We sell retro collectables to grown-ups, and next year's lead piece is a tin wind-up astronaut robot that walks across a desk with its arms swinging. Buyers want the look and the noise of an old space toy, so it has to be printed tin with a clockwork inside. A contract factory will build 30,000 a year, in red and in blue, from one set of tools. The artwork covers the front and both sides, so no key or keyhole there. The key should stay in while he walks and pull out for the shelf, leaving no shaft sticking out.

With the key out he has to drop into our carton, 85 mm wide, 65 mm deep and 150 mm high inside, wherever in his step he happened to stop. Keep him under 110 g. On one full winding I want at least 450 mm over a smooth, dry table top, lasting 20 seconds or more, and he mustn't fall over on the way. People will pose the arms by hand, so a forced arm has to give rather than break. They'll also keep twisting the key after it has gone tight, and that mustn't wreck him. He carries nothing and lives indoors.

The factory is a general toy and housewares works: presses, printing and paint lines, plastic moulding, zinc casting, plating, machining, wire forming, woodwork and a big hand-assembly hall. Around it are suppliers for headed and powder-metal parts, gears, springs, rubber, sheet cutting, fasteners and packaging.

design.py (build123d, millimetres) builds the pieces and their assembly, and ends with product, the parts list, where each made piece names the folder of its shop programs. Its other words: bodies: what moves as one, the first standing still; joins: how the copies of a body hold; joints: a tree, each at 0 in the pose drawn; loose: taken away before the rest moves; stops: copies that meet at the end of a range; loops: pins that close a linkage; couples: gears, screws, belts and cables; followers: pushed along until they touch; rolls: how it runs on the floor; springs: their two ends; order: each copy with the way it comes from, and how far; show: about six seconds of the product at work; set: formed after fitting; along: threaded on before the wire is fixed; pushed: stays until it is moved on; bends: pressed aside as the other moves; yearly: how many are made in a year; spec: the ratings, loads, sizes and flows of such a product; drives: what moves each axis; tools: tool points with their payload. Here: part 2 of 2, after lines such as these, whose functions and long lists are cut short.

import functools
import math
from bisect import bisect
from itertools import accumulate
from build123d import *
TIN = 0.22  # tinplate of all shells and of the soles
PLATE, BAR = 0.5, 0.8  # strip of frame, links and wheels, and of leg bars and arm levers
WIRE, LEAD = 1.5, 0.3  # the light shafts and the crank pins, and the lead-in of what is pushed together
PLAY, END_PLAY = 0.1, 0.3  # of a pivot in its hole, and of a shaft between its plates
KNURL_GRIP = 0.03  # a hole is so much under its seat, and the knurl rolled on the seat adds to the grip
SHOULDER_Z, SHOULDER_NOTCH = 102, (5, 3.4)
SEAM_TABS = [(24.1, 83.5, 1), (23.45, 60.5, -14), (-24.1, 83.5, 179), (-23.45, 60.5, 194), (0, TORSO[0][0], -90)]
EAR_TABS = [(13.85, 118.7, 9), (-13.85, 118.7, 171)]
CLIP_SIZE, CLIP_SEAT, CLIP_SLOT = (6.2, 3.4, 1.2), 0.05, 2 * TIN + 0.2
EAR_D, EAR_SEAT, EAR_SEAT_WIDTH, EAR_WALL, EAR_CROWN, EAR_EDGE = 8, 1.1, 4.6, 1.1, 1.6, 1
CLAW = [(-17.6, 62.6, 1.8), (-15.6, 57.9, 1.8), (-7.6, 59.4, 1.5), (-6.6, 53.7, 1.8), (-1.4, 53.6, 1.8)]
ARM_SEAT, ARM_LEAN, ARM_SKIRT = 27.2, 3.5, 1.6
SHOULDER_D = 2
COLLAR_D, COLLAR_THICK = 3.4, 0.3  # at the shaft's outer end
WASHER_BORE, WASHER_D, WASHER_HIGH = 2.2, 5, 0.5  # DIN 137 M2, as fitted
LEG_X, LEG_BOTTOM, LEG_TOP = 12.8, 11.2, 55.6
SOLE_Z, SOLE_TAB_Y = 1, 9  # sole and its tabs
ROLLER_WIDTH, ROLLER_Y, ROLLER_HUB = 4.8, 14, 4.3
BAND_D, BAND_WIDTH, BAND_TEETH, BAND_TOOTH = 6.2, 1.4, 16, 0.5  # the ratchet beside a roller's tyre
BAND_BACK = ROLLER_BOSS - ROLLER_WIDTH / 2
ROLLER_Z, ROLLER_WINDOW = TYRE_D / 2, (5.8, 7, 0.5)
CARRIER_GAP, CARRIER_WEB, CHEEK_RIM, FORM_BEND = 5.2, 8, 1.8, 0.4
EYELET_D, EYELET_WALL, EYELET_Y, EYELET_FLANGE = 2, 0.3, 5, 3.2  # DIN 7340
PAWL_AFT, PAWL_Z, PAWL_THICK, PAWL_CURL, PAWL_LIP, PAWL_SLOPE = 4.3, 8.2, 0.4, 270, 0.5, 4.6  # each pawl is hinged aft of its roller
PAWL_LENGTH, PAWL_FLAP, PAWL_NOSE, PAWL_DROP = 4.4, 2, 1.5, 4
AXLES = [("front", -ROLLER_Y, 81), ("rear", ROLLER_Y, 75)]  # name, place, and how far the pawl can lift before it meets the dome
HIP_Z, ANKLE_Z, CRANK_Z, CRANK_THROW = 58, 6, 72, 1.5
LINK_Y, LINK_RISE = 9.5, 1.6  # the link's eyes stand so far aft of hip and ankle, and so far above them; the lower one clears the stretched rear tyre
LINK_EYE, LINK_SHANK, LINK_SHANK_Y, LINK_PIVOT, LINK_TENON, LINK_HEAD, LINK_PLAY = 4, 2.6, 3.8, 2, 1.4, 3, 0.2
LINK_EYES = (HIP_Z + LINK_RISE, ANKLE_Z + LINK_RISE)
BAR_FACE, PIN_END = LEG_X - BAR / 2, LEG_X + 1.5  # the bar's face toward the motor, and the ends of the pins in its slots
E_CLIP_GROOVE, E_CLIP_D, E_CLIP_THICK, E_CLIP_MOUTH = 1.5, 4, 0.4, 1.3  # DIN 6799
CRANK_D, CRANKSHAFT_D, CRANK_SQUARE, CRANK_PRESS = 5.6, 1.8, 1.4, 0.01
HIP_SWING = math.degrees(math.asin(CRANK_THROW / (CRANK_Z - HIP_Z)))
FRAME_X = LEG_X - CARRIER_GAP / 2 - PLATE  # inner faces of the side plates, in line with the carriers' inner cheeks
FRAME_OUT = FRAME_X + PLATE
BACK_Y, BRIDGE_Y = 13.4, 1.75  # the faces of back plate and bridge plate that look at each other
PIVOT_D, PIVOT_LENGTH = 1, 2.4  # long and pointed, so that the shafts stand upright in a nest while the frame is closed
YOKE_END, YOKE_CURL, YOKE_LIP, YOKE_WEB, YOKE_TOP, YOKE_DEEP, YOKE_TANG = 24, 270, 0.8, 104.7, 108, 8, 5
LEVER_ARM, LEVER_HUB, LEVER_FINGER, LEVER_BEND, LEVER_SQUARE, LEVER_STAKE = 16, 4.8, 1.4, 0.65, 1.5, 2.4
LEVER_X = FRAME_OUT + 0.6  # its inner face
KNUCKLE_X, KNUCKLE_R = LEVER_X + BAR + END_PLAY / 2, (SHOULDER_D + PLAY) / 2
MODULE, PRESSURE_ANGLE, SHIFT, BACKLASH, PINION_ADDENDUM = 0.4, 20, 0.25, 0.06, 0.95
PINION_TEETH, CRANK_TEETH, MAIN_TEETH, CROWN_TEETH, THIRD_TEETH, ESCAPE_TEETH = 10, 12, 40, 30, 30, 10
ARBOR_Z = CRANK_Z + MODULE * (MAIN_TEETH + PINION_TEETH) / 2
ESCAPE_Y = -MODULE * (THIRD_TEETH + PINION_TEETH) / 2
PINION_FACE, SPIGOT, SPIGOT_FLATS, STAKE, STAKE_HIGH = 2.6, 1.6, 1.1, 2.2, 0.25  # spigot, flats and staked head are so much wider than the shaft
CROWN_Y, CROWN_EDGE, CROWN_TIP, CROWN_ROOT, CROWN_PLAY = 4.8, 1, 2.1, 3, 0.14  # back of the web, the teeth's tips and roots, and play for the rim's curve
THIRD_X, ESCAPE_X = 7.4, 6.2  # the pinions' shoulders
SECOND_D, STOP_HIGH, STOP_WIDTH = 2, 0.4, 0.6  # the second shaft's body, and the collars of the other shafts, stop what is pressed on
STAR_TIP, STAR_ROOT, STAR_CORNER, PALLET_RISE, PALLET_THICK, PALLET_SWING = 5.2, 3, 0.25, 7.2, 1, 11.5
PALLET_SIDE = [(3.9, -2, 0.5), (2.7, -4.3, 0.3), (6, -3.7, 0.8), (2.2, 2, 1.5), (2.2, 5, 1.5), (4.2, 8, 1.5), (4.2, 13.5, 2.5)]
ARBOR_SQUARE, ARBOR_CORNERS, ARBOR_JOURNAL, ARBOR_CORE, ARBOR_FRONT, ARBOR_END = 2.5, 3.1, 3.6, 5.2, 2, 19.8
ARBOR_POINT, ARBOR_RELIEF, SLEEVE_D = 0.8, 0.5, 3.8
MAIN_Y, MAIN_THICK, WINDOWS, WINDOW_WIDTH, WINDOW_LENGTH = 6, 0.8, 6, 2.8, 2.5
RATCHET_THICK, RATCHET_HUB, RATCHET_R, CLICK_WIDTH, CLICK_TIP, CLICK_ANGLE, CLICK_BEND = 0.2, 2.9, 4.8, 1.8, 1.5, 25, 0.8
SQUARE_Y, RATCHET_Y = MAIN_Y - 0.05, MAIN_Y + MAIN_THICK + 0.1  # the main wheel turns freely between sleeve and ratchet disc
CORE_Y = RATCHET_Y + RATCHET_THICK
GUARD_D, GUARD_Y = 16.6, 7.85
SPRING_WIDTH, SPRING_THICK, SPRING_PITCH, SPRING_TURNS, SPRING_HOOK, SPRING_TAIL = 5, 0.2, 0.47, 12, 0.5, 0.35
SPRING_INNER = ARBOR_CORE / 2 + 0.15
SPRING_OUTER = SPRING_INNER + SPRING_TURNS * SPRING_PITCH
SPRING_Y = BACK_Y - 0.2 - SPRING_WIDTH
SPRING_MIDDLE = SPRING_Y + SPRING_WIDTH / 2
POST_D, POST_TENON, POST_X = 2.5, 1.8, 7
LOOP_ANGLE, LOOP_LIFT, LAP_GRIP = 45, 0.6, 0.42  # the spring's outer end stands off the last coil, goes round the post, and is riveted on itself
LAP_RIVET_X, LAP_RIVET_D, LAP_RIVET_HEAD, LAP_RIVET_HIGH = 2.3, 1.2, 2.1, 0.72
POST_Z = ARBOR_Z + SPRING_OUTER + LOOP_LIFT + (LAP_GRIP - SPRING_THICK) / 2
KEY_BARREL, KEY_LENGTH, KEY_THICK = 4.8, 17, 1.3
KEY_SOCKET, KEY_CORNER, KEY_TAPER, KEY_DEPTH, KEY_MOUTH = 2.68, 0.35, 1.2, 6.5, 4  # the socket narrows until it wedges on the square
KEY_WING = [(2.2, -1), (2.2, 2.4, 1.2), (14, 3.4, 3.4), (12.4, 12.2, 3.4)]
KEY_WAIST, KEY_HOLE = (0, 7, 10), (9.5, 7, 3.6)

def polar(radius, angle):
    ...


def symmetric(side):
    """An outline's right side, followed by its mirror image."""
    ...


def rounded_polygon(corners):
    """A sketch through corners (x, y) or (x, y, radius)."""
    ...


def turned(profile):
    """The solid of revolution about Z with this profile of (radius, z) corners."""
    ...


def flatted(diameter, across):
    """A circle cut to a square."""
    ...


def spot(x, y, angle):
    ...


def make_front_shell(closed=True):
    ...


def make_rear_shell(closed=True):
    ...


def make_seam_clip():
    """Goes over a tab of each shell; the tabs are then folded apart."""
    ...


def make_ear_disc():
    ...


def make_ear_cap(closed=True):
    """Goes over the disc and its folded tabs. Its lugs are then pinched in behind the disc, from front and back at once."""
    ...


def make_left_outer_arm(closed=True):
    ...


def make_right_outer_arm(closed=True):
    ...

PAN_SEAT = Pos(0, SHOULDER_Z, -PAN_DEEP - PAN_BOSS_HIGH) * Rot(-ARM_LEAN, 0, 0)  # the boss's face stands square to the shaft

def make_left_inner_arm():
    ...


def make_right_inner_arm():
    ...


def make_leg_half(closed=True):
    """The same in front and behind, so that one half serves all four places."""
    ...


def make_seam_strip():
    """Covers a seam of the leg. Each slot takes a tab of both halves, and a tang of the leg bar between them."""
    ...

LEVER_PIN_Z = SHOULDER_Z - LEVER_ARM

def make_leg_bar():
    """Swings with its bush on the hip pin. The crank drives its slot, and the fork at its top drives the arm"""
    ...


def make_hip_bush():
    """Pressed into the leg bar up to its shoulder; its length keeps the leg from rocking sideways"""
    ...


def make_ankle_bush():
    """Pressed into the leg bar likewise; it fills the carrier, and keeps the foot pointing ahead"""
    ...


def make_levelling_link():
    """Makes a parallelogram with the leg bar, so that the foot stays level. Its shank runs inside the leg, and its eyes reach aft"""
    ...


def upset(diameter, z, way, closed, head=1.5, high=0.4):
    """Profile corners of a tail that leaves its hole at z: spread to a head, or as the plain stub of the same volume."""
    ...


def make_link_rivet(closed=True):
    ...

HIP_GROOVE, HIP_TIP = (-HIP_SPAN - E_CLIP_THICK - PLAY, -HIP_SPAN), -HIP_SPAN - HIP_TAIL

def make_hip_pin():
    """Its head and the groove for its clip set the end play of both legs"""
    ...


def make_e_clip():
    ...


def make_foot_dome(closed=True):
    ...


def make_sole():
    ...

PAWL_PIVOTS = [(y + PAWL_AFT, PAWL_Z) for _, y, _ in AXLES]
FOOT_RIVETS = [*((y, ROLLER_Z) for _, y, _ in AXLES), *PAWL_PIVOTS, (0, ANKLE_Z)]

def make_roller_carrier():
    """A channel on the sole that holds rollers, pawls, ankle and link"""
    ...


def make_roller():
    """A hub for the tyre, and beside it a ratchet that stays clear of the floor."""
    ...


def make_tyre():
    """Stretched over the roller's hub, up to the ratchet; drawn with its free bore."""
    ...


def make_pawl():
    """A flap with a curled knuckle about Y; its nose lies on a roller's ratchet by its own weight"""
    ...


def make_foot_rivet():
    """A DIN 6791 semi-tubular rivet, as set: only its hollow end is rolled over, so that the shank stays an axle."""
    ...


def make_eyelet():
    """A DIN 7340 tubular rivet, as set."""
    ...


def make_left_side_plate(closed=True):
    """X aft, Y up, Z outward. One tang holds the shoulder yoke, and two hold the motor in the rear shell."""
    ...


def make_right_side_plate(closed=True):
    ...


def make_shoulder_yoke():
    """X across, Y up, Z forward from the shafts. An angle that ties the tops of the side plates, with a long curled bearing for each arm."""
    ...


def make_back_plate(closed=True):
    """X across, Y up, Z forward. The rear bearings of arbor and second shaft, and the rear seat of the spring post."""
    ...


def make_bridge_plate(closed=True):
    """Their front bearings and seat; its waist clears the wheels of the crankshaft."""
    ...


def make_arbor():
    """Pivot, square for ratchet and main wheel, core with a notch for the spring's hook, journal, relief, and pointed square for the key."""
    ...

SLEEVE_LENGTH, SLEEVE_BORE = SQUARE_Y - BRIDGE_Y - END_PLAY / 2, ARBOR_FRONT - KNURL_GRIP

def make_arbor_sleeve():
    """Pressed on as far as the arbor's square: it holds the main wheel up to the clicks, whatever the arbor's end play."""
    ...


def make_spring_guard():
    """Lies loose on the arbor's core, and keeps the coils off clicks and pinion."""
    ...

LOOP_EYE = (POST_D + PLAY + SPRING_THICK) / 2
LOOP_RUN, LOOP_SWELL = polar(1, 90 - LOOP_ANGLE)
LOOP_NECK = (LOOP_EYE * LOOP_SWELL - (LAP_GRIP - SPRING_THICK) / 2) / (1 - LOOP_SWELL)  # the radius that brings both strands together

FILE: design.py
LAP_LENGTH = POST_X - LOOP_LIFT - (LOOP_NECK + LOOP_EYE) * LOOP_RUN
# The spring's path from its inner end: a straight length, or a bend as (degrees to the left, radius)
SPRING_PATH = [SPRING_TAIL, (90, SPRING_HOOK), *((180, SPRING_INNER + k * SPRING_PITCH / 2) for k in range(2 * SPRING_TURNS)), (90, SPRING_OUTER + LOOP_LIFT),
               LAP_LENGTH, (LOOP_ANGLE, LOOP_NECK), *2 * [(-90 - LOOP_ANGLE, LOOP_EYE)], (LOOP_ANGLE, LOOP_NECK), LAP_LENGTH]
LAP_HOLE = LAP_RIVET_D + PLAY
SPRING_START = (SPRING_INNER - SPRING_HOOK - SPRING_TAIL, -SPRING_HOOK)


def make_mainspring():
    """A flat spiral, run down, with a hook for the arbor and a closed loop for the post."""
    with BuildPart() as spring:
        with BuildSketch():
            with BuildLine():
                ends = []
                for left in (SPRING_THICK / 2, -SPRING_THICK / 2):
                    at, way = Vector(SPRING_START) + Vector(0, left), Vector(1, 0)
                    ends.append(at)
                    for move in SPRING_PATH:
                        edge = JernArc(at, way, move[1] - math.copysign(1, move[0]) * left, move[0]) if isinstance(move, tuple) else Line(at, at + way * move)
                        at, way = edge @ 1, edge % 1
                    ends.append(at)
                Line(ends[0], ends[2])
                Line(ends[1], ends[3])
            make_face()
        extrude(amount=SPRING_WIDTH)
        with Locations((-LAP_RIVET_X, POST_Z - ARBOR_Z, SPRING_WIDTH / 2)):
            Cylinder(LAP_HOLE / 2, 2 * LAP_GRIP, rotation=(90, 0, 0), mode=Mode.SUBTRACT)
    return spring.part


def make_lap_rivet():
    """A solid rivet, as set."""
    with BuildPart() as rivet:
        with BuildSketch(Plane.XZ):
            with BuildLine():
                for z, way in (0, 1), (-LAP_GRIP, -1):
                    TangentArc((0, z + way * LAP_RIVET_HIGH), (LAP_RIVET_HEAD / 2, z), tangent=(1, 0))
                Polyline((LAP_RIVET_HEAD / 2, 0), (LAP_RIVET_D / 2, 0), (LAP_RIVET_D / 2, -LAP_GRIP), (LAP_RIVET_HEAD / 2, -LAP_GRIP))
                Line((0, LAP_RIVET_HIGH), (0, -LAP_GRIP - LAP_RIVET_HIGH))
            make_face()
        revolve(axis=Axis.Z)
    return rivet.part


def post_profile(closed):
    ends = [[(POST_D / 2, y), (POST_TENON / 2, y), *upset(POST_TENON, y + way * PLATE, way, closed, 1.5, 0.3)] for y, way in ((BRIDGE_Y, -1), (BACK_Y, 1))]
    return ends[0][::-1] + ends[1]


def make_spring_post(closed=True):
    """Anchors the mainspring. Riveted in back plate and bridge plate, it shuts arbor and second shaft in between them."""
    return turned(post_profile(closed))


CLICK_IN, CLICK_OUT = RATCHET_R - CLICK_WIDTH / 2, RATCHET_R + CLICK_WIDTH / 2


def ratchet_outline(click_end):
    """A hub with two clicks that curve round it. Their tips are bent from Y = 0 on, and reach as far as click_end."""
    hub, root = RATCHET_HUB, 0.6
    half = [(hub, hub, 1.8), (root, hub, 0.45), (root, CLICK_IN, 0.45), (CLICK_IN, CLICK_IN, 2.8), (CLICK_IN, click_end), (CLICK_OUT, click_end), (CLICK_OUT, CLICK_OUT, 2.8 + CLICK_WIDTH), (-hub, CLICK_OUT, 2)]
    return [(way * x, way * y, *r) for way in (1, -1) for x, y, *r in half]


CLICK_END = -(CLICK_BEND + RATCHET_THICK) * math.sin(math.radians(CLICK_ANGLE)) - CLICK_TIP * math.cos(math.radians(CLICK_ANGLE))


def ratchet_hole():
    with BuildSketch() as hole:
        RectangleRounded(ARBOR_SQUARE + 0.05, ARBOR_SQUARE + 0.05, 0.2)
    return hole.sketch


def make_ratchet_disc():
    """Z forward. Two springy clicks dip into the main wheel's windows: they drive it, and ride over it during winding."""
    with BuildPart() as click:
        with BuildSketch(Plane.XZ):
            with Locations((RATCHET_R, 0)):
                Rectangle(CLICK_WIDTH, RATCHET_THICK, align=(Align.CENTER, Align.MIN))
        revolve(axis=Axis((0, 0, CLICK_BEND + RATCHET_THICK), (-1, 0, 0)), revolution_arc=CLICK_ANGLE)
        extrude(click.faces().filter_by(GeomType.PLANE).sort_by(Axis.Y)[0], amount=CLICK_TIP)
    with BuildPart() as disc:
        with BuildSketch():
            add(rounded_polygon(ratchet_outline(0)))
            add(ratchet_hole(), mode=Mode.SUBTRACT)
        extrude(amount=RATCHET_THICK)
        with PolarLocations(0, 2):
            add(click.part)
    return disc.part


# ================================================================ Train

def gear_outline(teeth, shift, addendum=1):
    """Involute teeth with round roots, the first on +X."""
    pitch_r, pressure = MODULE * teeth / 2, math.radians(PRESSURE_ANGLE)
    base, root, tip = pitch_r * math.cos(pressure), pitch_r + MODULE * (shift - 1.25), pitch_r + MODULE * (shift + addendum)
    involute = lambda r: math.tan(a := math.acos(min(base / r, 1))) - a
    half = lambda r: math.degrees((MODULE * (math.pi / 2 + 2 * shift * math.tan(pressure)) - BACKLASH) / (2 * pitch_r) + involute(pitch_r) - involute(r))
    with BuildSketch() as gear:
        with BuildLine():
            for at in (360 * k / teeth for k in range(teeth)):
                for way in (1, -1):
                    ThreePointArc(*[polar(r, at + way * half(r)) for r in (base, (base + tip) / 2, tip)])
                Line(polar(tip, at - half(tip)), polar(tip, at + half(tip)))
                ThreePointArc(polar(base, at + half(base)), polar(root, at + 180 / teeth), polar(base, at + 360 / teeth - half(base)))
        make_face()
    return gear.sketch


WINDOW_PLACES = [Rot(0, 0, 360 * k / WINDOWS) * Pos(RATCHET_R + 0.1, CLICK_END - 0.02 + WINDOW_LENGTH / 2) for k in range(WINDOWS)]
MAIN_BORE = ARBOR_CORNERS + PLAY


def make_main_wheel():
    with BuildPart() as wheel:
        with BuildSketch():
            add(gear_outline(MAIN_TEETH, -SHIFT))
            Circle(MAIN_BORE / 2, mode=Mode.SUBTRACT)
            with Locations(*WINDOW_PLACES):
                RectangleRounded(WINDOW_WIDTH, WINDOW_LENGTH, 0.3, mode=Mode.SUBTRACT)
        extrude(amount=MAIN_THICK)
    return wheel.part


def pinion_form(teeth, shaft, closed):
    """Its shoulder is Z = 0. A wheel sits on its square spigot, whose end is staked over."""
    spigot, head = flatted(shaft + SPIGOT, shaft + SPIGOT_FLATS), Circle((shaft + STAKE) / 2)
    bore = math.pi * (shaft - KNURL_GRIP) ** 2 / 4
    with BuildPart() as pinion:
        extrude(gear_outline(teeth, SHIFT, PINION_ADDENDUM), amount=-PINION_FACE)
        extrude(spigot, amount=PLATE if closed else PLATE + STAKE_HIGH * (head.area - bore) / (spigot.area - bore))
        if closed:
            extrude(Pos(0, 0, PLATE) * head, amount=STAKE_HIGH)
        Hole((shaft - KNURL_GRIP) / 2)
    return pinion.part


def make_pinion(closed=True):
    return pinion_form(PINION_TEETH, WIRE, closed)


def make_crank_pinion(closed=True):
    return pinion_form(CRANK_TEETH, CRANKSHAFT_D, closed)


def wheel_hole(shaft=WIRE):
    return flatted(shaft + SPIGOT + 0.04, shaft + SPIGOT_FLATS + 0.04)


CROWN_R = MODULE * CROWN_TEETH / 2


def crown_form(inset, top):
    radius = CROWN_R + PLATE / 2 - inset
    return turned([(0, inset), (radius, inset, CROWN_EDGE - inset), (radius, top), (0, top)])


def crown_gap(y):
    """Half the gap between two teeth of the crown wheel, at this distance from the crankshaft: that of a rack, with play."""
    return (MODULE * math.pi / 2 + CROWN_PLAY) / 2 - (y - MODULE * (CRANK_TEETH / 2 + SHIFT)) * math.tan(math.radians(PRESSURE_ANGLE))


def crown_gaps():
    gap = symmetric([(crown_gap(y), CROWN_Y - y) for y in (CROWN_ROOT, CROWN_TIP - 0.05)])
    with BuildPart() as gaps:
        for k in range(CROWN_TEETH):
            extrude(Rot(0, 0, 360 * k / CROWN_TEETH) * (Plane.YZ.offset(CROWN_R - PLATE) * rounded_polygon(gap)), amount=2 * PLATE)
    return gaps.part


def make_crown_wheel():
    """A toothed blank whose rim is turned up; it turns the drive across the body."""
    with BuildPart() as wheel:
        add(crown_form(0, CROWN_Y - CROWN_TIP))
        add(crown_form(PLATE, CROWN_Y), mode=Mode.SUBTRACT)
        add(crown_gaps(), mode=Mode.SUBTRACT)
        extrude(wheel_hole(), amount=PLATE, mode=Mode.SUBTRACT)
    return wheel.part


def make_third_wheel():
    with BuildPart() as wheel:
        with BuildSketch():
            add(gear_outline(THIRD_TEETH, -SHIFT))
            add(wheel_hole(CRANKSHAFT_D), mode=Mode.SUBTRACT)
        extrude(amount=PLATE)
    return wheel.part


STAR_OUTLINE = [(*polar(STAR_ROOT if k % 2 else STAR_TIP, 180 * k / ESCAPE_TEETH), STAR_CORNER) for k in range(2 * ESCAPE_TEETH)]


def make_escape_wheel():
    with BuildPart() as wheel:
        with BuildSketch():
            add(rounded_polygon(STAR_OUTLINE))
            add(wheel_hole(), mode=Mode.SUBTRACT)
        extrude(amount=PLATE)
    return wheel.part


def make_pallet():
    """Spans two and a half teeth of the escape wheel, which throws it to and fro; its heavy tail sets the pace. The horns slope so that they slide off the teeth even when dry."""
    with BuildPart() as pallet:
        with BuildSketch():
            add(rounded_polygon(symmetric(PALLET_SIDE)))
            Circle((WIRE - KNURL_GRIP) / 2, mode=Mode.SUBTRACT)
        extrude(amount=PALLET_THICK)
    return pallet.part


def pivot(shaft, z, way, length):
    """Profile corners from a pointed pivot's tip to the shaft behind its shoulder at z."""
    tip = z + way * length
    return [(0, tip), (PIVOT_D / 2 - 0.25, tip), (PIVOT_D / 2, tip - way * LEAD), (PIVOT_D / 2, z), (shaft / 2 - 0.1, z), (shaft / 2, z - way * LEAD)]


def stop_collar(shaft, face):
    """Profile corners of a collar that ends at this face."""
    return [(shaft / 2, face - STOP_WIDTH), (shaft / 2 + STOP_HIGH, face - STOP_WIDTH), (shaft / 2 + STOP_HIGH, face), (shaft / 2, face)]


SECOND_STOP, CRANK_STOP, CROSS_STOP = CROWN_Y + PINION_FACE, THIRD_X - PINION_FACE, ESCAPE_X - PLATE - STAKE_HIGH
CROSS_END = FRAME_X - END_PLAY / 2
SECOND_SHAFT = [*pivot(WIRE, BRIDGE_Y + END_PLAY / 2, -1, PLATE + LEAD), (WIRE / 2, SECOND_STOP), (SECOND_D / 2, SECOND_STOP), *pivot(SECOND_D, BACK_Y, 1, PIVOT_LENGTH)[::-1]]
CROSS_SHAFT = [*pivot(WIRE, -CROSS_END, -1, PIVOT_LENGTH), *stop_collar(WIRE, CROSS_STOP), *pivot(WIRE, CROSS_END, 1, PIVOT_LENGTH)[::-1]]


def make_second_shaft():
    """Drawn where the crown wheel's thrust holds it, on the back plate: its end play can only deepen the mesh."""
    return turned(SECOND_SHAFT)


def make_cross_shaft():
    """One carries the escape wheel, and one the pallet; their collars bring the two in line."""
    return turned(CROSS_SHAFT)


CRANK_SEAT, CRANK_FACE = FRAME_OUT + END_PLAY / 2, BAR_FACE - END_PLAY
CRANK_END = CRANK_FACE - PLAY
CRANKSHAFT_ENDS = [[(0, way * CRANK_END), (CRANK_SQUARE / 2 - 0.2, way * CRANK_END), (CRANKSHAFT_D / 2, way * (CRANK_END - 0.4))] for way in (-1, 1)]
CRANKSHAFT = [*CRANKSHAFT_ENDS[0], *stop_collar(CRANKSHAFT_D, CRANK_STOP), *CRANKSHAFT_ENDS[1][::-1]]


def make_crankshaft():
    """Its square ends set the two cranks half a turn apart."""
    with BuildPart() as shaft:
        Cylinder(CRANKSHAFT_D, 2 * CRANK_SEAT)
        Box(CRANK_SQUARE, CRANK_SQUARE, 2 * CRANK_END)
        add(turned(CRANKSHAFT), mode=Mode.INTERSECT)
    return shaft.part


def make_crank():
    """Hardened steel, in one with its pin, which runs in the leg bar's slot. Pressed on a square of the crankshaft, and shut in by the bar."""
    with BuildPart() as crank:
        with BuildSketch(Plane.XY.offset(CRANK_FACE)):
            Circle(CRANK_D / 2)
        extrude(amount=CRANK_SEAT - CRANK_FACE, taper=1)
        extrude(flatted(CRANKSHAFT_D - CRANK_PRESS, CRANK_SQUARE - CRANK_PRESS), amount=CRANK_FACE, mode=Mode.SUBTRACT)
        with BuildSketch(Plane.XY.offset(CRANK_FACE)):
            with Locations((0, CRANK_THROW)):
                Circle(WIRE / 2)
        extrude(amount=PIN_END - CRANK_FACE)
        chamfer(crank.edges().group_by(Axis.Z)[-1], LEAD)
    return crank.part


LEVER_ROOT = LEVER_ARM - BAR / 2 - LEVER_BEND  # where the finger's bend begins


def lever_outline(length):
    """The lever's flat, to this length below its shaft."""
    half = LEVER_FINGER / 2
    with BuildSketch() as outline:
        add(rounded_polygon(symmetric([(half, -length), (half, 1.5 - LEVER_ROOT, 3), (LEVER_HUB / 2, LEVER_HUB / 2, 2)])))
        add(flatted(SHOULDER_D + 0.04, LEVER_SQUARE + 0.04), mode=Mode.SUBTRACT)
    return outline.sketch


def make_arm_lever():
    """Staked on the square of its shoulder shaft; its bent finger lies in the fork of the leg bar."""
    with BuildPart() as lever:
        extrude(Pos(0, 0, LEVER_X) * lever_outline(LEVER_ROOT), amount=BAR)
        revolve(lever.faces().sort_by(Axis.Y)[0], Axis((0, -LEVER_ROOT, LEVER_X + BAR + LEVER_BEND), (-1, 0, 0)), 90)
        extrude(lever.faces().filter_by(Plane.XY).sort_by(Axis.Z)[-1], amount=PIN_END - LEVER_X - BAR - LEVER_BEND)
    return lever.part


LEVER_STUB = 0.7  # what stands out of the lever before it is staked


def shoulder_shaft_profile(closed):
    """The round body, before the lever's square is formed."""
    radius, collar, tip = SHOULDER_D / 2, ARM_SEAT - COLLAR_THICK, LEVER_X - LEVER_STUB
    inner = [(0, LEVER_X), (radius, LEVER_X)] if closed else [(0, tip), (radius - 0.4, tip), (radius, tip + 0.4)]
    return [*inner, (radius, collar), (COLLAR_D / 2, collar), (COLLAR_D / 2, ARM_SEAT), (radius, ARM_SEAT), *upset(SHOULDER_D, ARM_SEAT + TIN + WASHER_HIGH, 1, closed, 1.6, 0.3)]


def make_shoulder_shaft(closed=True):
    """Its inner end is staked in the lever. Its outer end is riveted over a wave washer, which presses the inner arm on the collar: an arm that is forced slips."""
    with BuildPart() as shaft:
        add(turned(shoulder_shaft_profile(closed)))
        with BuildSketch():
            Circle(SHOULDER_D)
            Rectangle(LEVER_SQUARE, LEVER_SQUARE, mode=Mode.SUBTRACT)
        extrude(amount=LEVER_X + BAR, mode=Mode.SUBTRACT)
        if closed:
            with Locations((0, 0, LEVER_X)):
                Cylinder(LEVER_STAKE / 2, 0.3, align=(Align.CENTER, Align.CENTER, Align.MAX))
    return shaft.part


def make_wave_washer():
    """Drawn flat, at its fitted height."""
    with BuildPart() as washer:
        Cylinder(WASHER_D / 2, WASHER_HIGH, align=(Align.CENTER, Align.CENTER, Align.MIN))
        Hole(WASHER_BORE / 2)
    return washer.part


def key_socket():
    with BuildPart() as socket:
        with BuildSketch(Plane.XZ.offset(KEY_LENGTH)):
            RectangleRounded(KEY_SOCKET, KEY_SOCKET, KEY_CORNER)
        extrude(amount=-KEY_DEPTH, taper=KEY_TAPER)
        revolve(rounded_polygon([(0, -KEY_LENGTH), (KEY_MOUTH / 2, -KEY_LENGTH), (0, KEY_MOUTH / 2 - KEY_LENGTH)]), Axis.Y)
    return socket.part


def make_key():
    """Barrel along -Y, with a countersunk socket for the 2.5 mm square of a clockwork arbor; cast in one with its wings"""
    radius = KEY_BARREL / 2
    with BuildPart() as key:
        with BuildSketch():
            add(rounded_polygon([*symmetric(KEY_WING)[:4], KEY_WAIST, *symmetric(KEY_WING)[4:]]))
            with Locations(KEY_HOLE[:2], (-KEY_HOLE[0], KEY_HOLE[1])):
                Circle(KEY_HOLE[2] / 2, mode=Mode.SUBTRACT)
        extrude(amount=KEY_THICK / 2, both=True)
        revolve(rounded_polygon([(0, -KEY_LENGTH), (radius, -KEY_LENGTH, 0.25), (radius, 0, 1), (0.4, 4.5), (0, 4.5)]), Axis.Y)
        add(key_socket(), mode=Mode.SUBTRACT)
    return key.part


# ================================================================ Places

def across(x, y=0, z=0, way=1):
    """A piece's Z along +x or -x, its Y up."""
    return Location(Plane((x, y, z), x_dir=(0, way, 0), z_dir=(way, 0, 0)))


def along(y, z=0, way=1):
    """A piece's Z aft or forward, its Y up."""
    return Location(Plane((0, y, z), x_dir=(-way, 0, 0), z_dir=(0, way, 0)))


SIDES = (1, -1)  # the robot's left, and its right
HALF_TURN = Rot(0, 0, 180)
ARM_PLACE = across(ARM_SEAT, 0, SHOULDER_Z) * PAN_SEAT.inverse()
KEY_GRIP = (KEY_SOCKET - ARBOR_SQUARE) / 2 / math.tan(math.radians(KEY_TAPER))  # how far the full square goes in before it wedges
KEY_Y = ARBOR_END - ARBOR_POINT + (ARBOR_CORNERS - ARBOR_SQUARE) / 2 - KEY_GRIP + KEY_LENGTH
LINK_X = FRAME_OUT + (LINK_PLAY + PLATE) / 2

if __name__ == "__main__":
    clip, ear_disc, ear_cap = make_seam_clip(), make_ear_disc(), make_ear_cap()
    leg_half, seam_strip, leg_bar, link, link_rivet = make_leg_half(), make_seam_strip(), make_leg_bar(), make_levelling_link(), make_link_rivet()
    dome, sole, carrier, roller, tyre, pawl = make_foot_dome(), make_sole(), make_roller_carrier(), make_roller(), make_tyre(), make_pawl()
    pinion, cross_shaft, crank, lever, shoulder_shaft = make_pinion(), make_cross_shaft(), make_crank(), make_arm_lever(), make_shoulder_shaft()
    hip_bush, ankle_bush, wave_washer, foot_rivet, eyelet = make_hip_bush(), make_ankle_bush(), make_wave_washer(), make_foot_rivet(), make_eyelet()
    on_tab = lambda tab, seat: along(0, way=-1) * spot(*tab) * across(seat)
    crown_place = along(CROWN_Y, CRANK_Z, -1)
    third_place = across(THIRD_X, 0, CRANK_Z)
    escape_place = across(ESCAPE_X, ESCAPE_Y, CRANK_Z, -1) * Rot(0, 0, 180 / PINION_TEETH)
    assembly = Compound(children=[
        along(0, way=-1) * make_front_shell(),  # Front shell-1
        along(0) * make_rear_shell(),  # Rear shell-1
        *[on_tab(tab, CLIP_SEAT) * clip for tab in SEAM_TABS],  # Seam clip
        *[on_tab(tab, EAR_SEAT) * ear_disc for tab in EAR_TABS],  # Ear disc
        *[on_tab(tab, EAR_SEAT) * ear_cap for tab in EAR_TABS],  # Ear cap
        ARM_PLACE * make_left_outer_arm(),  # Left outer arm-1
        ARM_PLACE * make_left_inner_arm(),  # Left inner arm-1
        HALF_TURN * ARM_PLACE * make_right_outer_arm(),  # Right outer arm-1
        HALF_TURN * ARM_PLACE * make_right_inner_arm(),  # Right inner arm-1
        *[across(0, 0, SHOULDER_Z, side) * shoulder_shaft for side in SIDES],  # Shoulder shaft
        *[across(side * (ARM_SEAT + TIN), 0, SHOULDER_Z, side) * wave_washer for side in SIDES],  # Wave washer
        *[across(0, 0, SHOULDER_Z, side) * lever for side in SIDES],  # Arm lever
        *[across(side * LEG_X + way * BAR / 2, way=way) * leg_half for side in SIDES for way in SIDES],  # Leg half
        *[Pos(side * LEG_X, 0) * along(0, way=way) * seam_strip for side in SIDES for way in SIDES],  # Seam strip
        *[across(side * LEG_X - BAR / 2) * leg_bar for side in SIDES],  # Leg bar
        *[across(0, 0, HIP_Z, side) * hip_bush for side in SIDES],  # Hip bush
        *[across(side * LEG_X, 0, ANKLE_Z) * ankle_bush for side in SIDES],  # Ankle bush
        *[across(side * LINK_X - PLATE / 2) * link for side in SIDES],  # Levelling link
        *[across(side * FRAME_OUT, LINK_Y, z, side) * link_rivet for z in LINK_EYES for side in SIDES],  # Link rivet
        across(0, 0, HIP_Z) * make_hip_pin(),  # Hip pin-1

        across(sum(HIP_GROOVE) / 2 - E_CLIP_THICK / 2, 0, HIP_Z) * make_e_clip(),  # E-clip-1
        *[Pos(side * LEG_X, 0) * dome for side in SIDES],  # Foot dome
        *[Pos(side * LEG_X, 0, SOLE_Z) * sole for side in SIDES],  # Sole
        *[Pos(side * LEG_X, 0) * carrier for side in SIDES],  # Roller carrier
        *[Pos(side * LEG_X, way * EYELET_Y, SOLE_Z) * eyelet for side in SIDES for way in SIDES],  # Eyelet
        *[across(side * LEG_X, y, ROLLER_Z) * roller for side in SIDES for _, y, _ in AXLES],  # Roller
        *[across(side * LEG_X + BAND_BACK + BAND_WIDTH, y, ROLLER_Z) * tyre for side in SIDES for _, y, _ in AXLES],  # Tyre
        *[Pos(side * LEG_X, y, z) * Rot(PAWL_SLOPE, 0, 0) * Rot(0, 0, 90) * pawl for side in SIDES for y, z in PAWL_PIVOTS],  # Pawl
        *[across(side * LEG_X + CARRIER_GAP / 2 + PLATE, y, z) * foot_rivet for side in SIDES for y, z in FOOT_RIVETS],  # Foot rivet
        across(FRAME_X) * make_left_side_plate(),  # Left side plate-1
        across(-FRAME_X, way=-1) * make_right_side_plate(),  # Right side plate-1
        along(0, way=-1) * make_shoulder_yoke(),  # Shoulder yoke-1
        along(BACK_Y + PLATE, way=-1) * make_back_plate(),  # Back plate-1
        along(BRIDGE_Y, way=-1) * make_bridge_plate(),  # Bridge plate-1
        along(0, ARBOR_Z) * make_arbor(),  # Arbor-1
        along(SQUARE_Y - SLEEVE_LENGTH / 2, ARBOR_Z) * make_arbor_sleeve(),  # Arbor sleeve-1
        along(SPRING_Y, ARBOR_Z) * make_mainspring(),  # Mainspring-1
        Pos(LAP_RIVET_X, SPRING_MIDDLE, POST_Z + LAP_GRIP / 2) * make_lap_rivet(),  # Lap rivet-1
        along(GUARD_Y, ARBOR_Z) * make_spring_guard(),  # Spring guard-1
        Pos(POST_X, 0) * along(0, POST_Z) * make_spring_post(),  # Spring post-1
        along(CORE_Y, ARBOR_Z, -1) * make_ratchet_disc(),  # Ratchet disc-1
        along(MAIN_Y + MAIN_THICK, ARBOR_Z, -1) * make_main_wheel(),  # Main wheel-1
        along(0, CRANK_Z) * make_second_shaft(),  # Second shaft-1
        *[place * pinion for place in (crown_place, escape_place)],  # Pinion
        crown_place * make_crown_wheel(),  # Crown wheel-1
        across(0, 0, CRANK_Z) * make_crankshaft(),  # Crankshaft-1
        third_place * make_crank_pinion(),  # Crank pinion-1
        third_place * make_third_wheel(),  # Third wheel-1
        *[across(0, 0, CRANK_Z, side) * Rot(0, 0, 90 - side * 90) * crank for side in SIDES],  # Crank
        *[across(0, ESCAPE_Y, z) * cross_shaft for z in (CRANK_Z, CRANK_Z + PALLET_RISE)],  # Cross shaft
        escape_place * make_escape_wheel(),  # Escape wheel-1
        across(CROSS_STOP, ESCAPE_Y, CRANK_Z + PALLET_RISE) * make_pallet(),  # Pallet-1
        Pos(0, KEY_Y, ARBOR_Z) * make_key(),  # Key-1
    ])


# ================================================================ Product

X, Y, Z = [1, 0, 0], [0, 1, 0], [0, 0, 1]
HANDS = [(1, "left", 1), (2, "right", -1)]  # copy number, name and side
CLAW_TIP = (ARM_PLACE * Pos((CLAW[3][0] + CLAW[4][0]) / 2, CLAW[4][1], 0)).position
ARM_SWING = math.degrees(math.asin((LEVER_PIN_Z - HIP_Z) * CRANK_THROW / (CRANK_Z - HIP_Z) / LEVER_ARM))
TINPLATE, ZINCED, BRASS, WIRE_STEEL, ACETAL = "steel DC01", "galvanised steel DX51D", "brass C260", "cold-heading steel C10C", "acetal (POM)"
CRANK_STEEL, RUBBER = "steel C45", "rubber NR"
RED, BRIGHT = "#dc2a24 paint", "zinc steel"


def copies(name, *numbers):
    return [f"{name}-{n}" for n in numbers]


def block(name, n, each):
    """The nth set of so many copies."""
    return copies(name, *range((n - 1) * each + 1, n * each + 1))


def made(material, finish, *names, **more):
    return {name: {"folder": name.lower().replace(" ", "_"), "material": material, "finish": finish, **more} for name in names}


def hinge(name, on, moves, at, axis, swing=None, **more):
    return {"name": name, "type": "hinge", "on": on, "moves": moves, "at": list(at), "axis": axis, **({"range": [-round(swing, 1), round(swing, 1)]} if swing else {}), **more}


def put(what, way=None, travel=None, **more):
    return {"put": what if isinstance(what, list) else [what], **({"from": list(way), "travel": travel} if way else {}), **more}


def along_tab(angle, length=1):
    x, z = polar(length, angle)
    return [x, 0, z]


def axles(n, hand):
    """Of one foot: name, place, pawl's lift, and the copy number of roller, tyre and pawl."""
    return [(f"{hand} {end}", y, lift, k) for k, (end, y, lift) in enumerate(AXLES, 2 * n - 1)]


def limb_bodies(n, hand):
    return {
        f"{hand} leg": [f"Leg bar-{n}", f"Hip bush-{n}", f"Ankle bush-{n}", *block("Leg half", n, 2), *block("Seam strip", n, 2)],
        f"{hand} link": [f"Levelling link-{n}"],
        f"{hand} foot": [f"Roller carrier-{n}", f"Sole-{n}", f"Foot dome-{n}", f"Link rivet-{n + 2}", *block("Eyelet", n, 2), *block("Foot rivet", n, len(FOOT_RIVETS))],
        **{f"{name} roller": [f"Roller-{k}", f"Tyre-{k}"] for name, *_, k in axles(n, hand)},
        **{f"{name} pawl": [f"Pawl-{k}"] for name, *_, k in axles(n, hand)},
        f"{hand} shoulder shaft": [f"Shoulder shaft-{n}", f"Arm lever-{n}", f"Wave washer-{n}"],
        f"{hand} arm": [f"{hand.title()} inner arm-1", f"{hand.title()} outer arm-1"],
    }


def limb_joins(n, hand):
    side_plate, inner_arm, carrier = f"{hand.title()} side plate-1", f"{hand.title()} inner arm-1", f"Roller carrier-{n}"
    return [
        *([plate, side_plate, "crimp"] for plate in ("Back plate-1", "Bridge plate-1")),
        *([side_plate, held, "crimp"] for held in ("Shoulder yoke-1", "Rear shell-1")),
        [f"Link rivet-{n}", side_plate, "stake"],
        [f"Link rivet-{n + 2}", carrier, "stake"],
        *([half, strip, "crimp"] for half in block("Leg half", n, 2) for strip in block("Seam strip", n, 2)),
        [f"Foot dome-{n}", f"Sole-{n}", "crimp"],
        *([f"Tyre-{k}", f"Roller-{k}", "press"] for *_, k in axles(n, hand)),
        *([f"{bush}-{n}", f"Leg bar-{n}", "press"] for bush in ("Hip bush", "Ankle bush")),
        [f"Crank-{n}", "Crankshaft-1", "press"],
        *([f"Shoulder shaft-{n}", f"{held}-{n}", "stake"] for held in ("Arm lever", "Wave washer")),
        [f"{hand.title()} outer arm-1", inner_arm, "crimp"],
        [f"Ear cap-{n}", f"Ear disc-{n}", "crimp"],
    ]


def limb_joints(n, hand, side):
    x = side * LEG_X
    return [
        hinge(f"{hand} hip", "body", f"{hand} leg", (x, 0, HIP_Z), X, HIP_SWING),
        hinge(f"{hand} link", "body", f"{hand} link", (side * LINK_X, LINK_Y, LINK_EYES[0]), X, HIP_SWING),
        hinge(f"{hand} ankle", f"{hand} leg", f"{hand} foot", (x, 0, ANKLE_Z), X, HIP_SWING),
        *(hinge(f"{name} roller", f"{hand} foot", f"{name} roller", (x, y, ROLLER_Z), X) for name, y, *_ in axles(n, hand)),  # its pawl lets it turn forward only
        *(hinge(f"{name} pawl", f"{hand} foot", f"{name} pawl", (x, y + PAWL_AFT, PAWL_Z), X, range=[-lift, PAWL_DROP]) for name, y, lift, _ in axles(n, hand)),
        hinge(f"{hand} shoulder", "body", f"{hand} shoulder shaft", (side * (KNUCKLE_X + YOKE_END) / 2, 0, SHOULDER_Z), X, ARM_SWING),
        hinge(f"{hand} arm", f"{hand} shoulder shaft", f"{hand} arm", (side * ARM_SEAT, 0, SHOULDER_Z), X, holds_by=[f"Wave washer-{n}", f"{hand.title()} inner arm-1"]),
    ]


def limb_loops(hand, side):
    x = side * LEG_X
    return [
        {"between": [f"{hand} leg", "crank"], "type": "slot", "at": [x, 0, CRANK_Z + side * CRANK_THROW], "axis": X, "along": Z},
        {"between": [f"{hand} link", f"{hand} foot"], "at": [side * LINK_X, LINK_Y, LINK_EYES[1]], "axis": X},
        {"between": [f"{hand} leg", f"{hand} shoulder shaft"], "type": "slot", "at": [x, 0, LEVER_PIN_Z], "axis": X, "along": Z},
    ]


def leg_order(n, hand, side):
    down = (0, 0, -1)
    *pivots, ankle = block("Foot rivet", n, len(FOOT_RIVETS))
    halves, strips = block("Leg half", n, 2), block("Seam strip", n, 2)
    return [
        *({"group": f"{name} roller", "steps": [put(f"Roller-{k}"), put(f"Tyre-{k}", LEFT, 5)]} for name, *_, k in axles(n, hand)),
        {"group": f"{hand} foot", "steps": [
            put(f"Roller carrier-{n}"), put(f"Sole-{n}", down, 10), put(block("Eyelet", n, 2), down, 10),
            put(f"Levelling link-{n}", Z, 10), put(f"Link rivet-{n + 2}", path=[[side * 2.4, 0, 0], [0, 0, 10]]),
            *(put(f"@{name} roller", path=[[0, y, ROLLER_Y]]) for name, y, *_ in axles(n, hand)),
            put(block("Pawl", n, 2), Z, 15), *(put(rivet, LEFT, 15) for rivet in pivots)]},
        {"group": f"{hand} leg", "steps": [
            put(f"Leg bar-{n}"), put(f"Hip bush-{n}", (-side, 0, 0), 8), put(f"Ankle bush-{n}", RIGHT, 8), put(f"Foot dome-{n}", down, 15),
            put(f"@{hand} foot", path=[[0, 0, -11], [side * 1.3, -1.5, 0], [0, 0, -50]]),
            put(ankle, LEFT, 20, aside={f"Foot dome-{n}": [0, 0, 8.6]}),  # the dome is then lowered, and its tabs are folded
            *(put(half, path=[[0, 0, 1.6], [way * 15, 0, 0]]) for half, way in zip(halves, SIDES)),
            *(put(strip, (0, way, 0), 10) for strip, way in zip(strips, SIDES))]},
    ]


def arm_order(n, hand, side):
    """Both ends of the shaft are open to the tools: each is riveted while an anvil backs the other."""
    out = (side, 0, 0)
    return [put(f"Shoulder shaft-{n}", out, 20), put(f"Arm lever-{n}", path=[[-side * 5, 0, 0], [0, 0, -10]]),
            put(f"{hand.title()} inner arm-1", out, 10), put(f"Wave washer-{n}", out, 5), put(f"{hand.title()} outer arm-1", out, 15)]


def geared(name, pinion, wheel, shaft, wheel_way, way):
    """A wheel is staked on its pinion, and the pair is pressed on its knurled shaft up to the stop."""
    return [{"group": f"{name} wheel", "steps": [put(pinion), put(wheel, wheel_way, 5)]}, {"group": name, "steps": [put(shaft), put(f"@{name} wheel", way, 25)]}]


GEARED = [("Pinion-1", "Crown wheel-1", "Second shaft-1"), ("Crank pinion-1", "Third wheel-1", "Crankshaft-1"), ("Pinion-2", "Escape wheel-1", "Cross shaft-1")]
LEFT, RIGHT, FORE, AFT = (1, 0, 0), (-1, 0, 0), (0, -1, 0), (0, 1, 0)

product = {
    "name": "Tin wind-up astronaut robot",
    "yearly": 30000,
    "pieces": {
        **made(TINPLATE, RED, "Front shell", "Rear shell", "Left outer arm", "Right outer arm", "Leg half", "Foot dome", set=True),
        **made(TINPLATE, RED, "Left inner arm", "Right inner arm", "Seam strip"),
        **made(TINPLATE, "black paint", "Seam clip", "Sole"),
        **made(TINPLATE, "nickel", "Ear cap", set=True),
        **made(ZINCED, BRIGHT, "Left side plate", "Right side plate", "Back plate", "Bridge plate", set=True),
        **made(ZINCED, BRIGHT, "Ear disc", "Shoulder yoke", "Arm lever", "Leg bar", "Levelling link", "Roller carrier", "Pawl", "Pallet", "Spring guard"),
        **made(BRASS, "brass", "Main wheel", "Crown wheel", "Third wheel", "Escape wheel"),
        **made(WIRE_STEEL, BRIGHT, "Link rivet", "Spring post", set=True),
        **made(WIRE_STEEL, BRIGHT, "Arbor sleeve", "Hip pin", "Hip bush", "Ankle bush"),
        **made(WIRE_STEEL, "steel", "Arbor", "Second shaft", "Cross shaft", "Crankshaft"),
        **made(WIRE_STEEL, "steel", "Pinion", "Crank pinion", set=True),
        **made(WIRE_STEEL, "blackened steel", "Shoulder shaft", set=True),
        **made(CRANK_STEEL, "steel", "Crank"),
        **made(ACETAL, "black plastic", "Roller"),
        **made(RUBBER, "black rubber", "Tyre"),
        **made("spring steel", "steel", "Mainspring", "Ratchet disc", flexible=True),
        **made("zinc", "nickel", "Key"),
        "E-clip": {"bought": f"DIN6799 {E_CLIP_GROOVE}"},
        "Lap rivet": {"bought": f"RIVET {LAP_RIVET_D}x{LAP_GRIP}"},
        "Wave washer": {"bought": "DIN137 M2"},
        "Foot rivet": {"bought": "semi-tubular rivet DIN 6791 1.6 x 8", "material": WIRE_STEEL, "finish": BRIGHT, "grams": 0.14, "set": True},
        "Eyelet": {"bought": "tubular rivet DIN 7340 A 2 x 0.3 x 2", "material": BRASS, "finish": "brass", "grams": 0.03, "set": True},
    },
    "bodies": {
        "body": ["Front shell-1", "Rear shell-1"],
        "main wheel": ["Main wheel-1"],
        "arbor": ["Arbor-1", "Ratchet disc-1", "Arbor sleeve-1", "Spring guard-1"],  # the guard is loose on the core
        "key": ["Key-1"],
        "second": ["Second shaft-1", "Pinion-1", "Crown wheel-1"],
        "crank": ["Crankshaft-1", "Crank pinion-1", "Third wheel-1", "Crank-1", "Crank-2"],
        "escape": ["Cross shaft-1", "Pinion-2", "Escape wheel-1"],
        "pallet": ["Cross shaft-2", "Pallet-1"],
        **{name: members for n, hand, _ in HANDS for name, members in limb_bodies(n, hand).items()},
    },
    "joins": [
        *([shell, keeper, "crimp"] for shell in ("Front shell-1", "Rear shell-1") for keeper in (*block("Seam clip", 1, len(SEAM_TABS)), *block("Ear disc", 1, 2))),
        *([pinion, wheel, "stake"] for pinion, wheel, _ in GEARED),
        *([pinion, shaft, "press"] for pinion, _, shaft in GEARED),
        *(["Spring post-1", plate, "stake"] for plate in ("Back plate-1", "Bridge plate-1")),
        ["Pallet-1", "Cross shaft-2", "press"],
        ["Arbor sleeve-1", "Arbor-1", "press"],
        *(join for n, hand, _ in HANDS for join in limb_joins(n, hand)),
    ],
    "joints": [
        hinge("main wheel", "body", "main wheel", (0, MAIN_Y, ARBOR_Z), Y),
        hinge("winding", "main wheel", "arbor", (0, MAIN_Y, ARBOR_Z), Y),  # the clicks let it turn clockwise only, and four turns wind the spring tight
        # The key wedges on the square, and stays in during the walk; it pulls out for display
        {"name": "key", "type": "slide", "on": "arbor", "moves": "key", "at": [0, ARBOR_END, ARBOR_Z], "axis": Y, "range": [0, 12], "loose": True},
        hinge("second", "body", "second", (0, CROWN_Y, CRANK_Z), Y),
        hinge("crank", "body", "crank", (0, 0, CRANK_Z), X),
        hinge("escape", "body", "escape", (0, ESCAPE_Y, CRANK_Z), X),
        hinge("pallet", "body", "pallet", (0, ESCAPE_Y, CRANK_Z + PALLET_RISE), X, PALLET_SWING),
        *(joint for hand in HANDS for joint in limb_joints(*hand)),
    ],
    "stops": [{"joint": f"{name} pawl", "at": -lift, "between": [f"Pawl-{k}", f"Foot dome-{n}"]} for n, hand, _ in HANDS for name, _, lift, k in axles(n, hand)],
    "couples": [
        {"follows": "second", "drive": "main wheel", "ratio": -MAIN_TEETH / PINION_TEETH, "between": ["Pinion-1", "Main wheel-1"]},
        {"follows": "crank", "drive": "second", "ratio": -CROWN_TEETH / CRANK_TEETH, "between": ["Crank pinion-1", "Crown wheel-1"]},
        {"follows": "escape", "drive": "crank", "ratio": -THIRD_TEETH / PINION_TEETH, "between": ["Pinion-2", "Third wheel-1"]},
    ],
    "loops": [loop for _, hand, side in HANDS for loop in limb_loops(hand, side)],
    "followers": [
        {"joint": "pallet", "between": ["Pallet-1", "Escape wheel-1"], "pushed": True},
        *({"joint": f"{name} pawl", "between": [f"Pawl-{k}", f"Roller-{k}"], "toward": 1} for n, hand, _ in HANDS for name, *_, k in axles(n, hand)),
    ],
    "bends": [["Ratchet disc-1", "Main wheel-1"]],
    "springs": [{"copy": "Mainspring-1", "from": ["body", [POST_X + LOOP_EYE, SPRING_MIDDLE, POST_Z]], "to": ["arbor", [-SPRING_START[0], SPRING_MIDDLE, ARBOR_Z + SPRING_START[1]]]}],
    # The mainspring is the only motor, with 10 N mm a turn of the key: a full winding gives 28 to 30 strides, 0.55 m in about 27 s. There are no cables or boards.
    # It is anchored on the spring post, and reaches the main wheel through arbor and ratchet disc; its speed is that for 2 strides a second
    "drives": [{"joint": "main wheel", "by": ["Mainspring-1", "Main wheel-1"], "rated": 0.02, "peak": 0.04, "speed": 72}],
    "tools": [{"on": f"{hand.title()} outer arm-1", "at": [side * CLAW_TIP.X, CLAW_TIP.Y, CLAW_TIP.Z], "payload_kg": 0} for _, hand, side in HANDS],  # the claws carry nothing
    "rolls": {"along": list(FORE), "wheels": [[f"{name} roller", f"Tyre-{k}"] for n, hand, _ in HANDS for name, *_, k in axles(n, hand)]},
    "order": [
        *geared("second", *GEARED[0], FORE, FORE),
        *geared("crankshaft", *GEARED[1], LEFT, LEFT),
        *geared("escape", *GEARED[2], RIGHT, LEFT),
        {"group": "pallet", "steps": [put("Cross shaft-2"), put("Pallet-1", LEFT, 10)]},
        {"group": "mainspring", "steps": [put("Mainspring-1"), put("Lap rivet-1", Z, 5)]},
        {"group": "arbor", "steps": [put("Arbor-1"), put("@mainspring", FORE, 15), put("Spring guard-1", FORE, 10), put("Ratchet disc-1", FORE, 10), put("Main wheel-1", FORE, 10), put("Arbor sleeve-1", FORE, 10)]},
        {"group": "train", "steps": [put("Back plate-1"), put("Spring post-1", FORE, 15), put("@arbor", FORE, 25), put("@second", FORE, 20), put("Bridge plate-1", FORE, 10)]},
        *(group for hand in HANDS for group in leg_order(*hand)),
        {"group": "shoulders", "steps": [put("Shoulder yoke-1"), *(step for hand in HANDS for step in arm_order(*hand))]},
        put("Right side plate-1"), put("@train", LEFT, 25), put("@escape", LEFT, 25), put("@pallet", LEFT, 25), put("@crankshaft", LEFT, 25), put("Left side plate-1", LEFT, 10),
        *(step for n, hand, side in HANDS for out in [(side, 0, 0)] for step in (put(f"Crank-{n}", out, 10), put(f"@{hand} leg", out, 20), put(f"Link rivet-{n}", out, 15))),
        put("Hip pin-1", LEFT, 40), put("E-clip-1", FORE, 15), put("@shoulders", Z, 60),
        put("Rear shell-1", AFT, 30), put("Front shell-1", FORE, 30),
        # The arms are swung up on their washers while the clips go on and their tabs are folded
        *(put(f"Seam clip-{n}", path=[along_tab(angle, 1), [0, -30, 0]]) for n, (*_, angle) in enumerate(SEAM_TABS, 1)),
        *(put(f"{name}-{n}", along_tab(angle), 5) for n, (*_, angle) in enumerate(EAR_TABS, 1) for name in ("Ear disc", "Ear cap")),
        put("Key-1", AFT, 12),
    ],
    "show": [
        {"move": {"winding": -720}, "seconds": 1.5},
        {"move": {"main wheel": 324, "roll": 171}, "seconds": 4.5, "steady": True},
    ],
    "spec": {"size": [75, None, 135], "grams": 83},
}
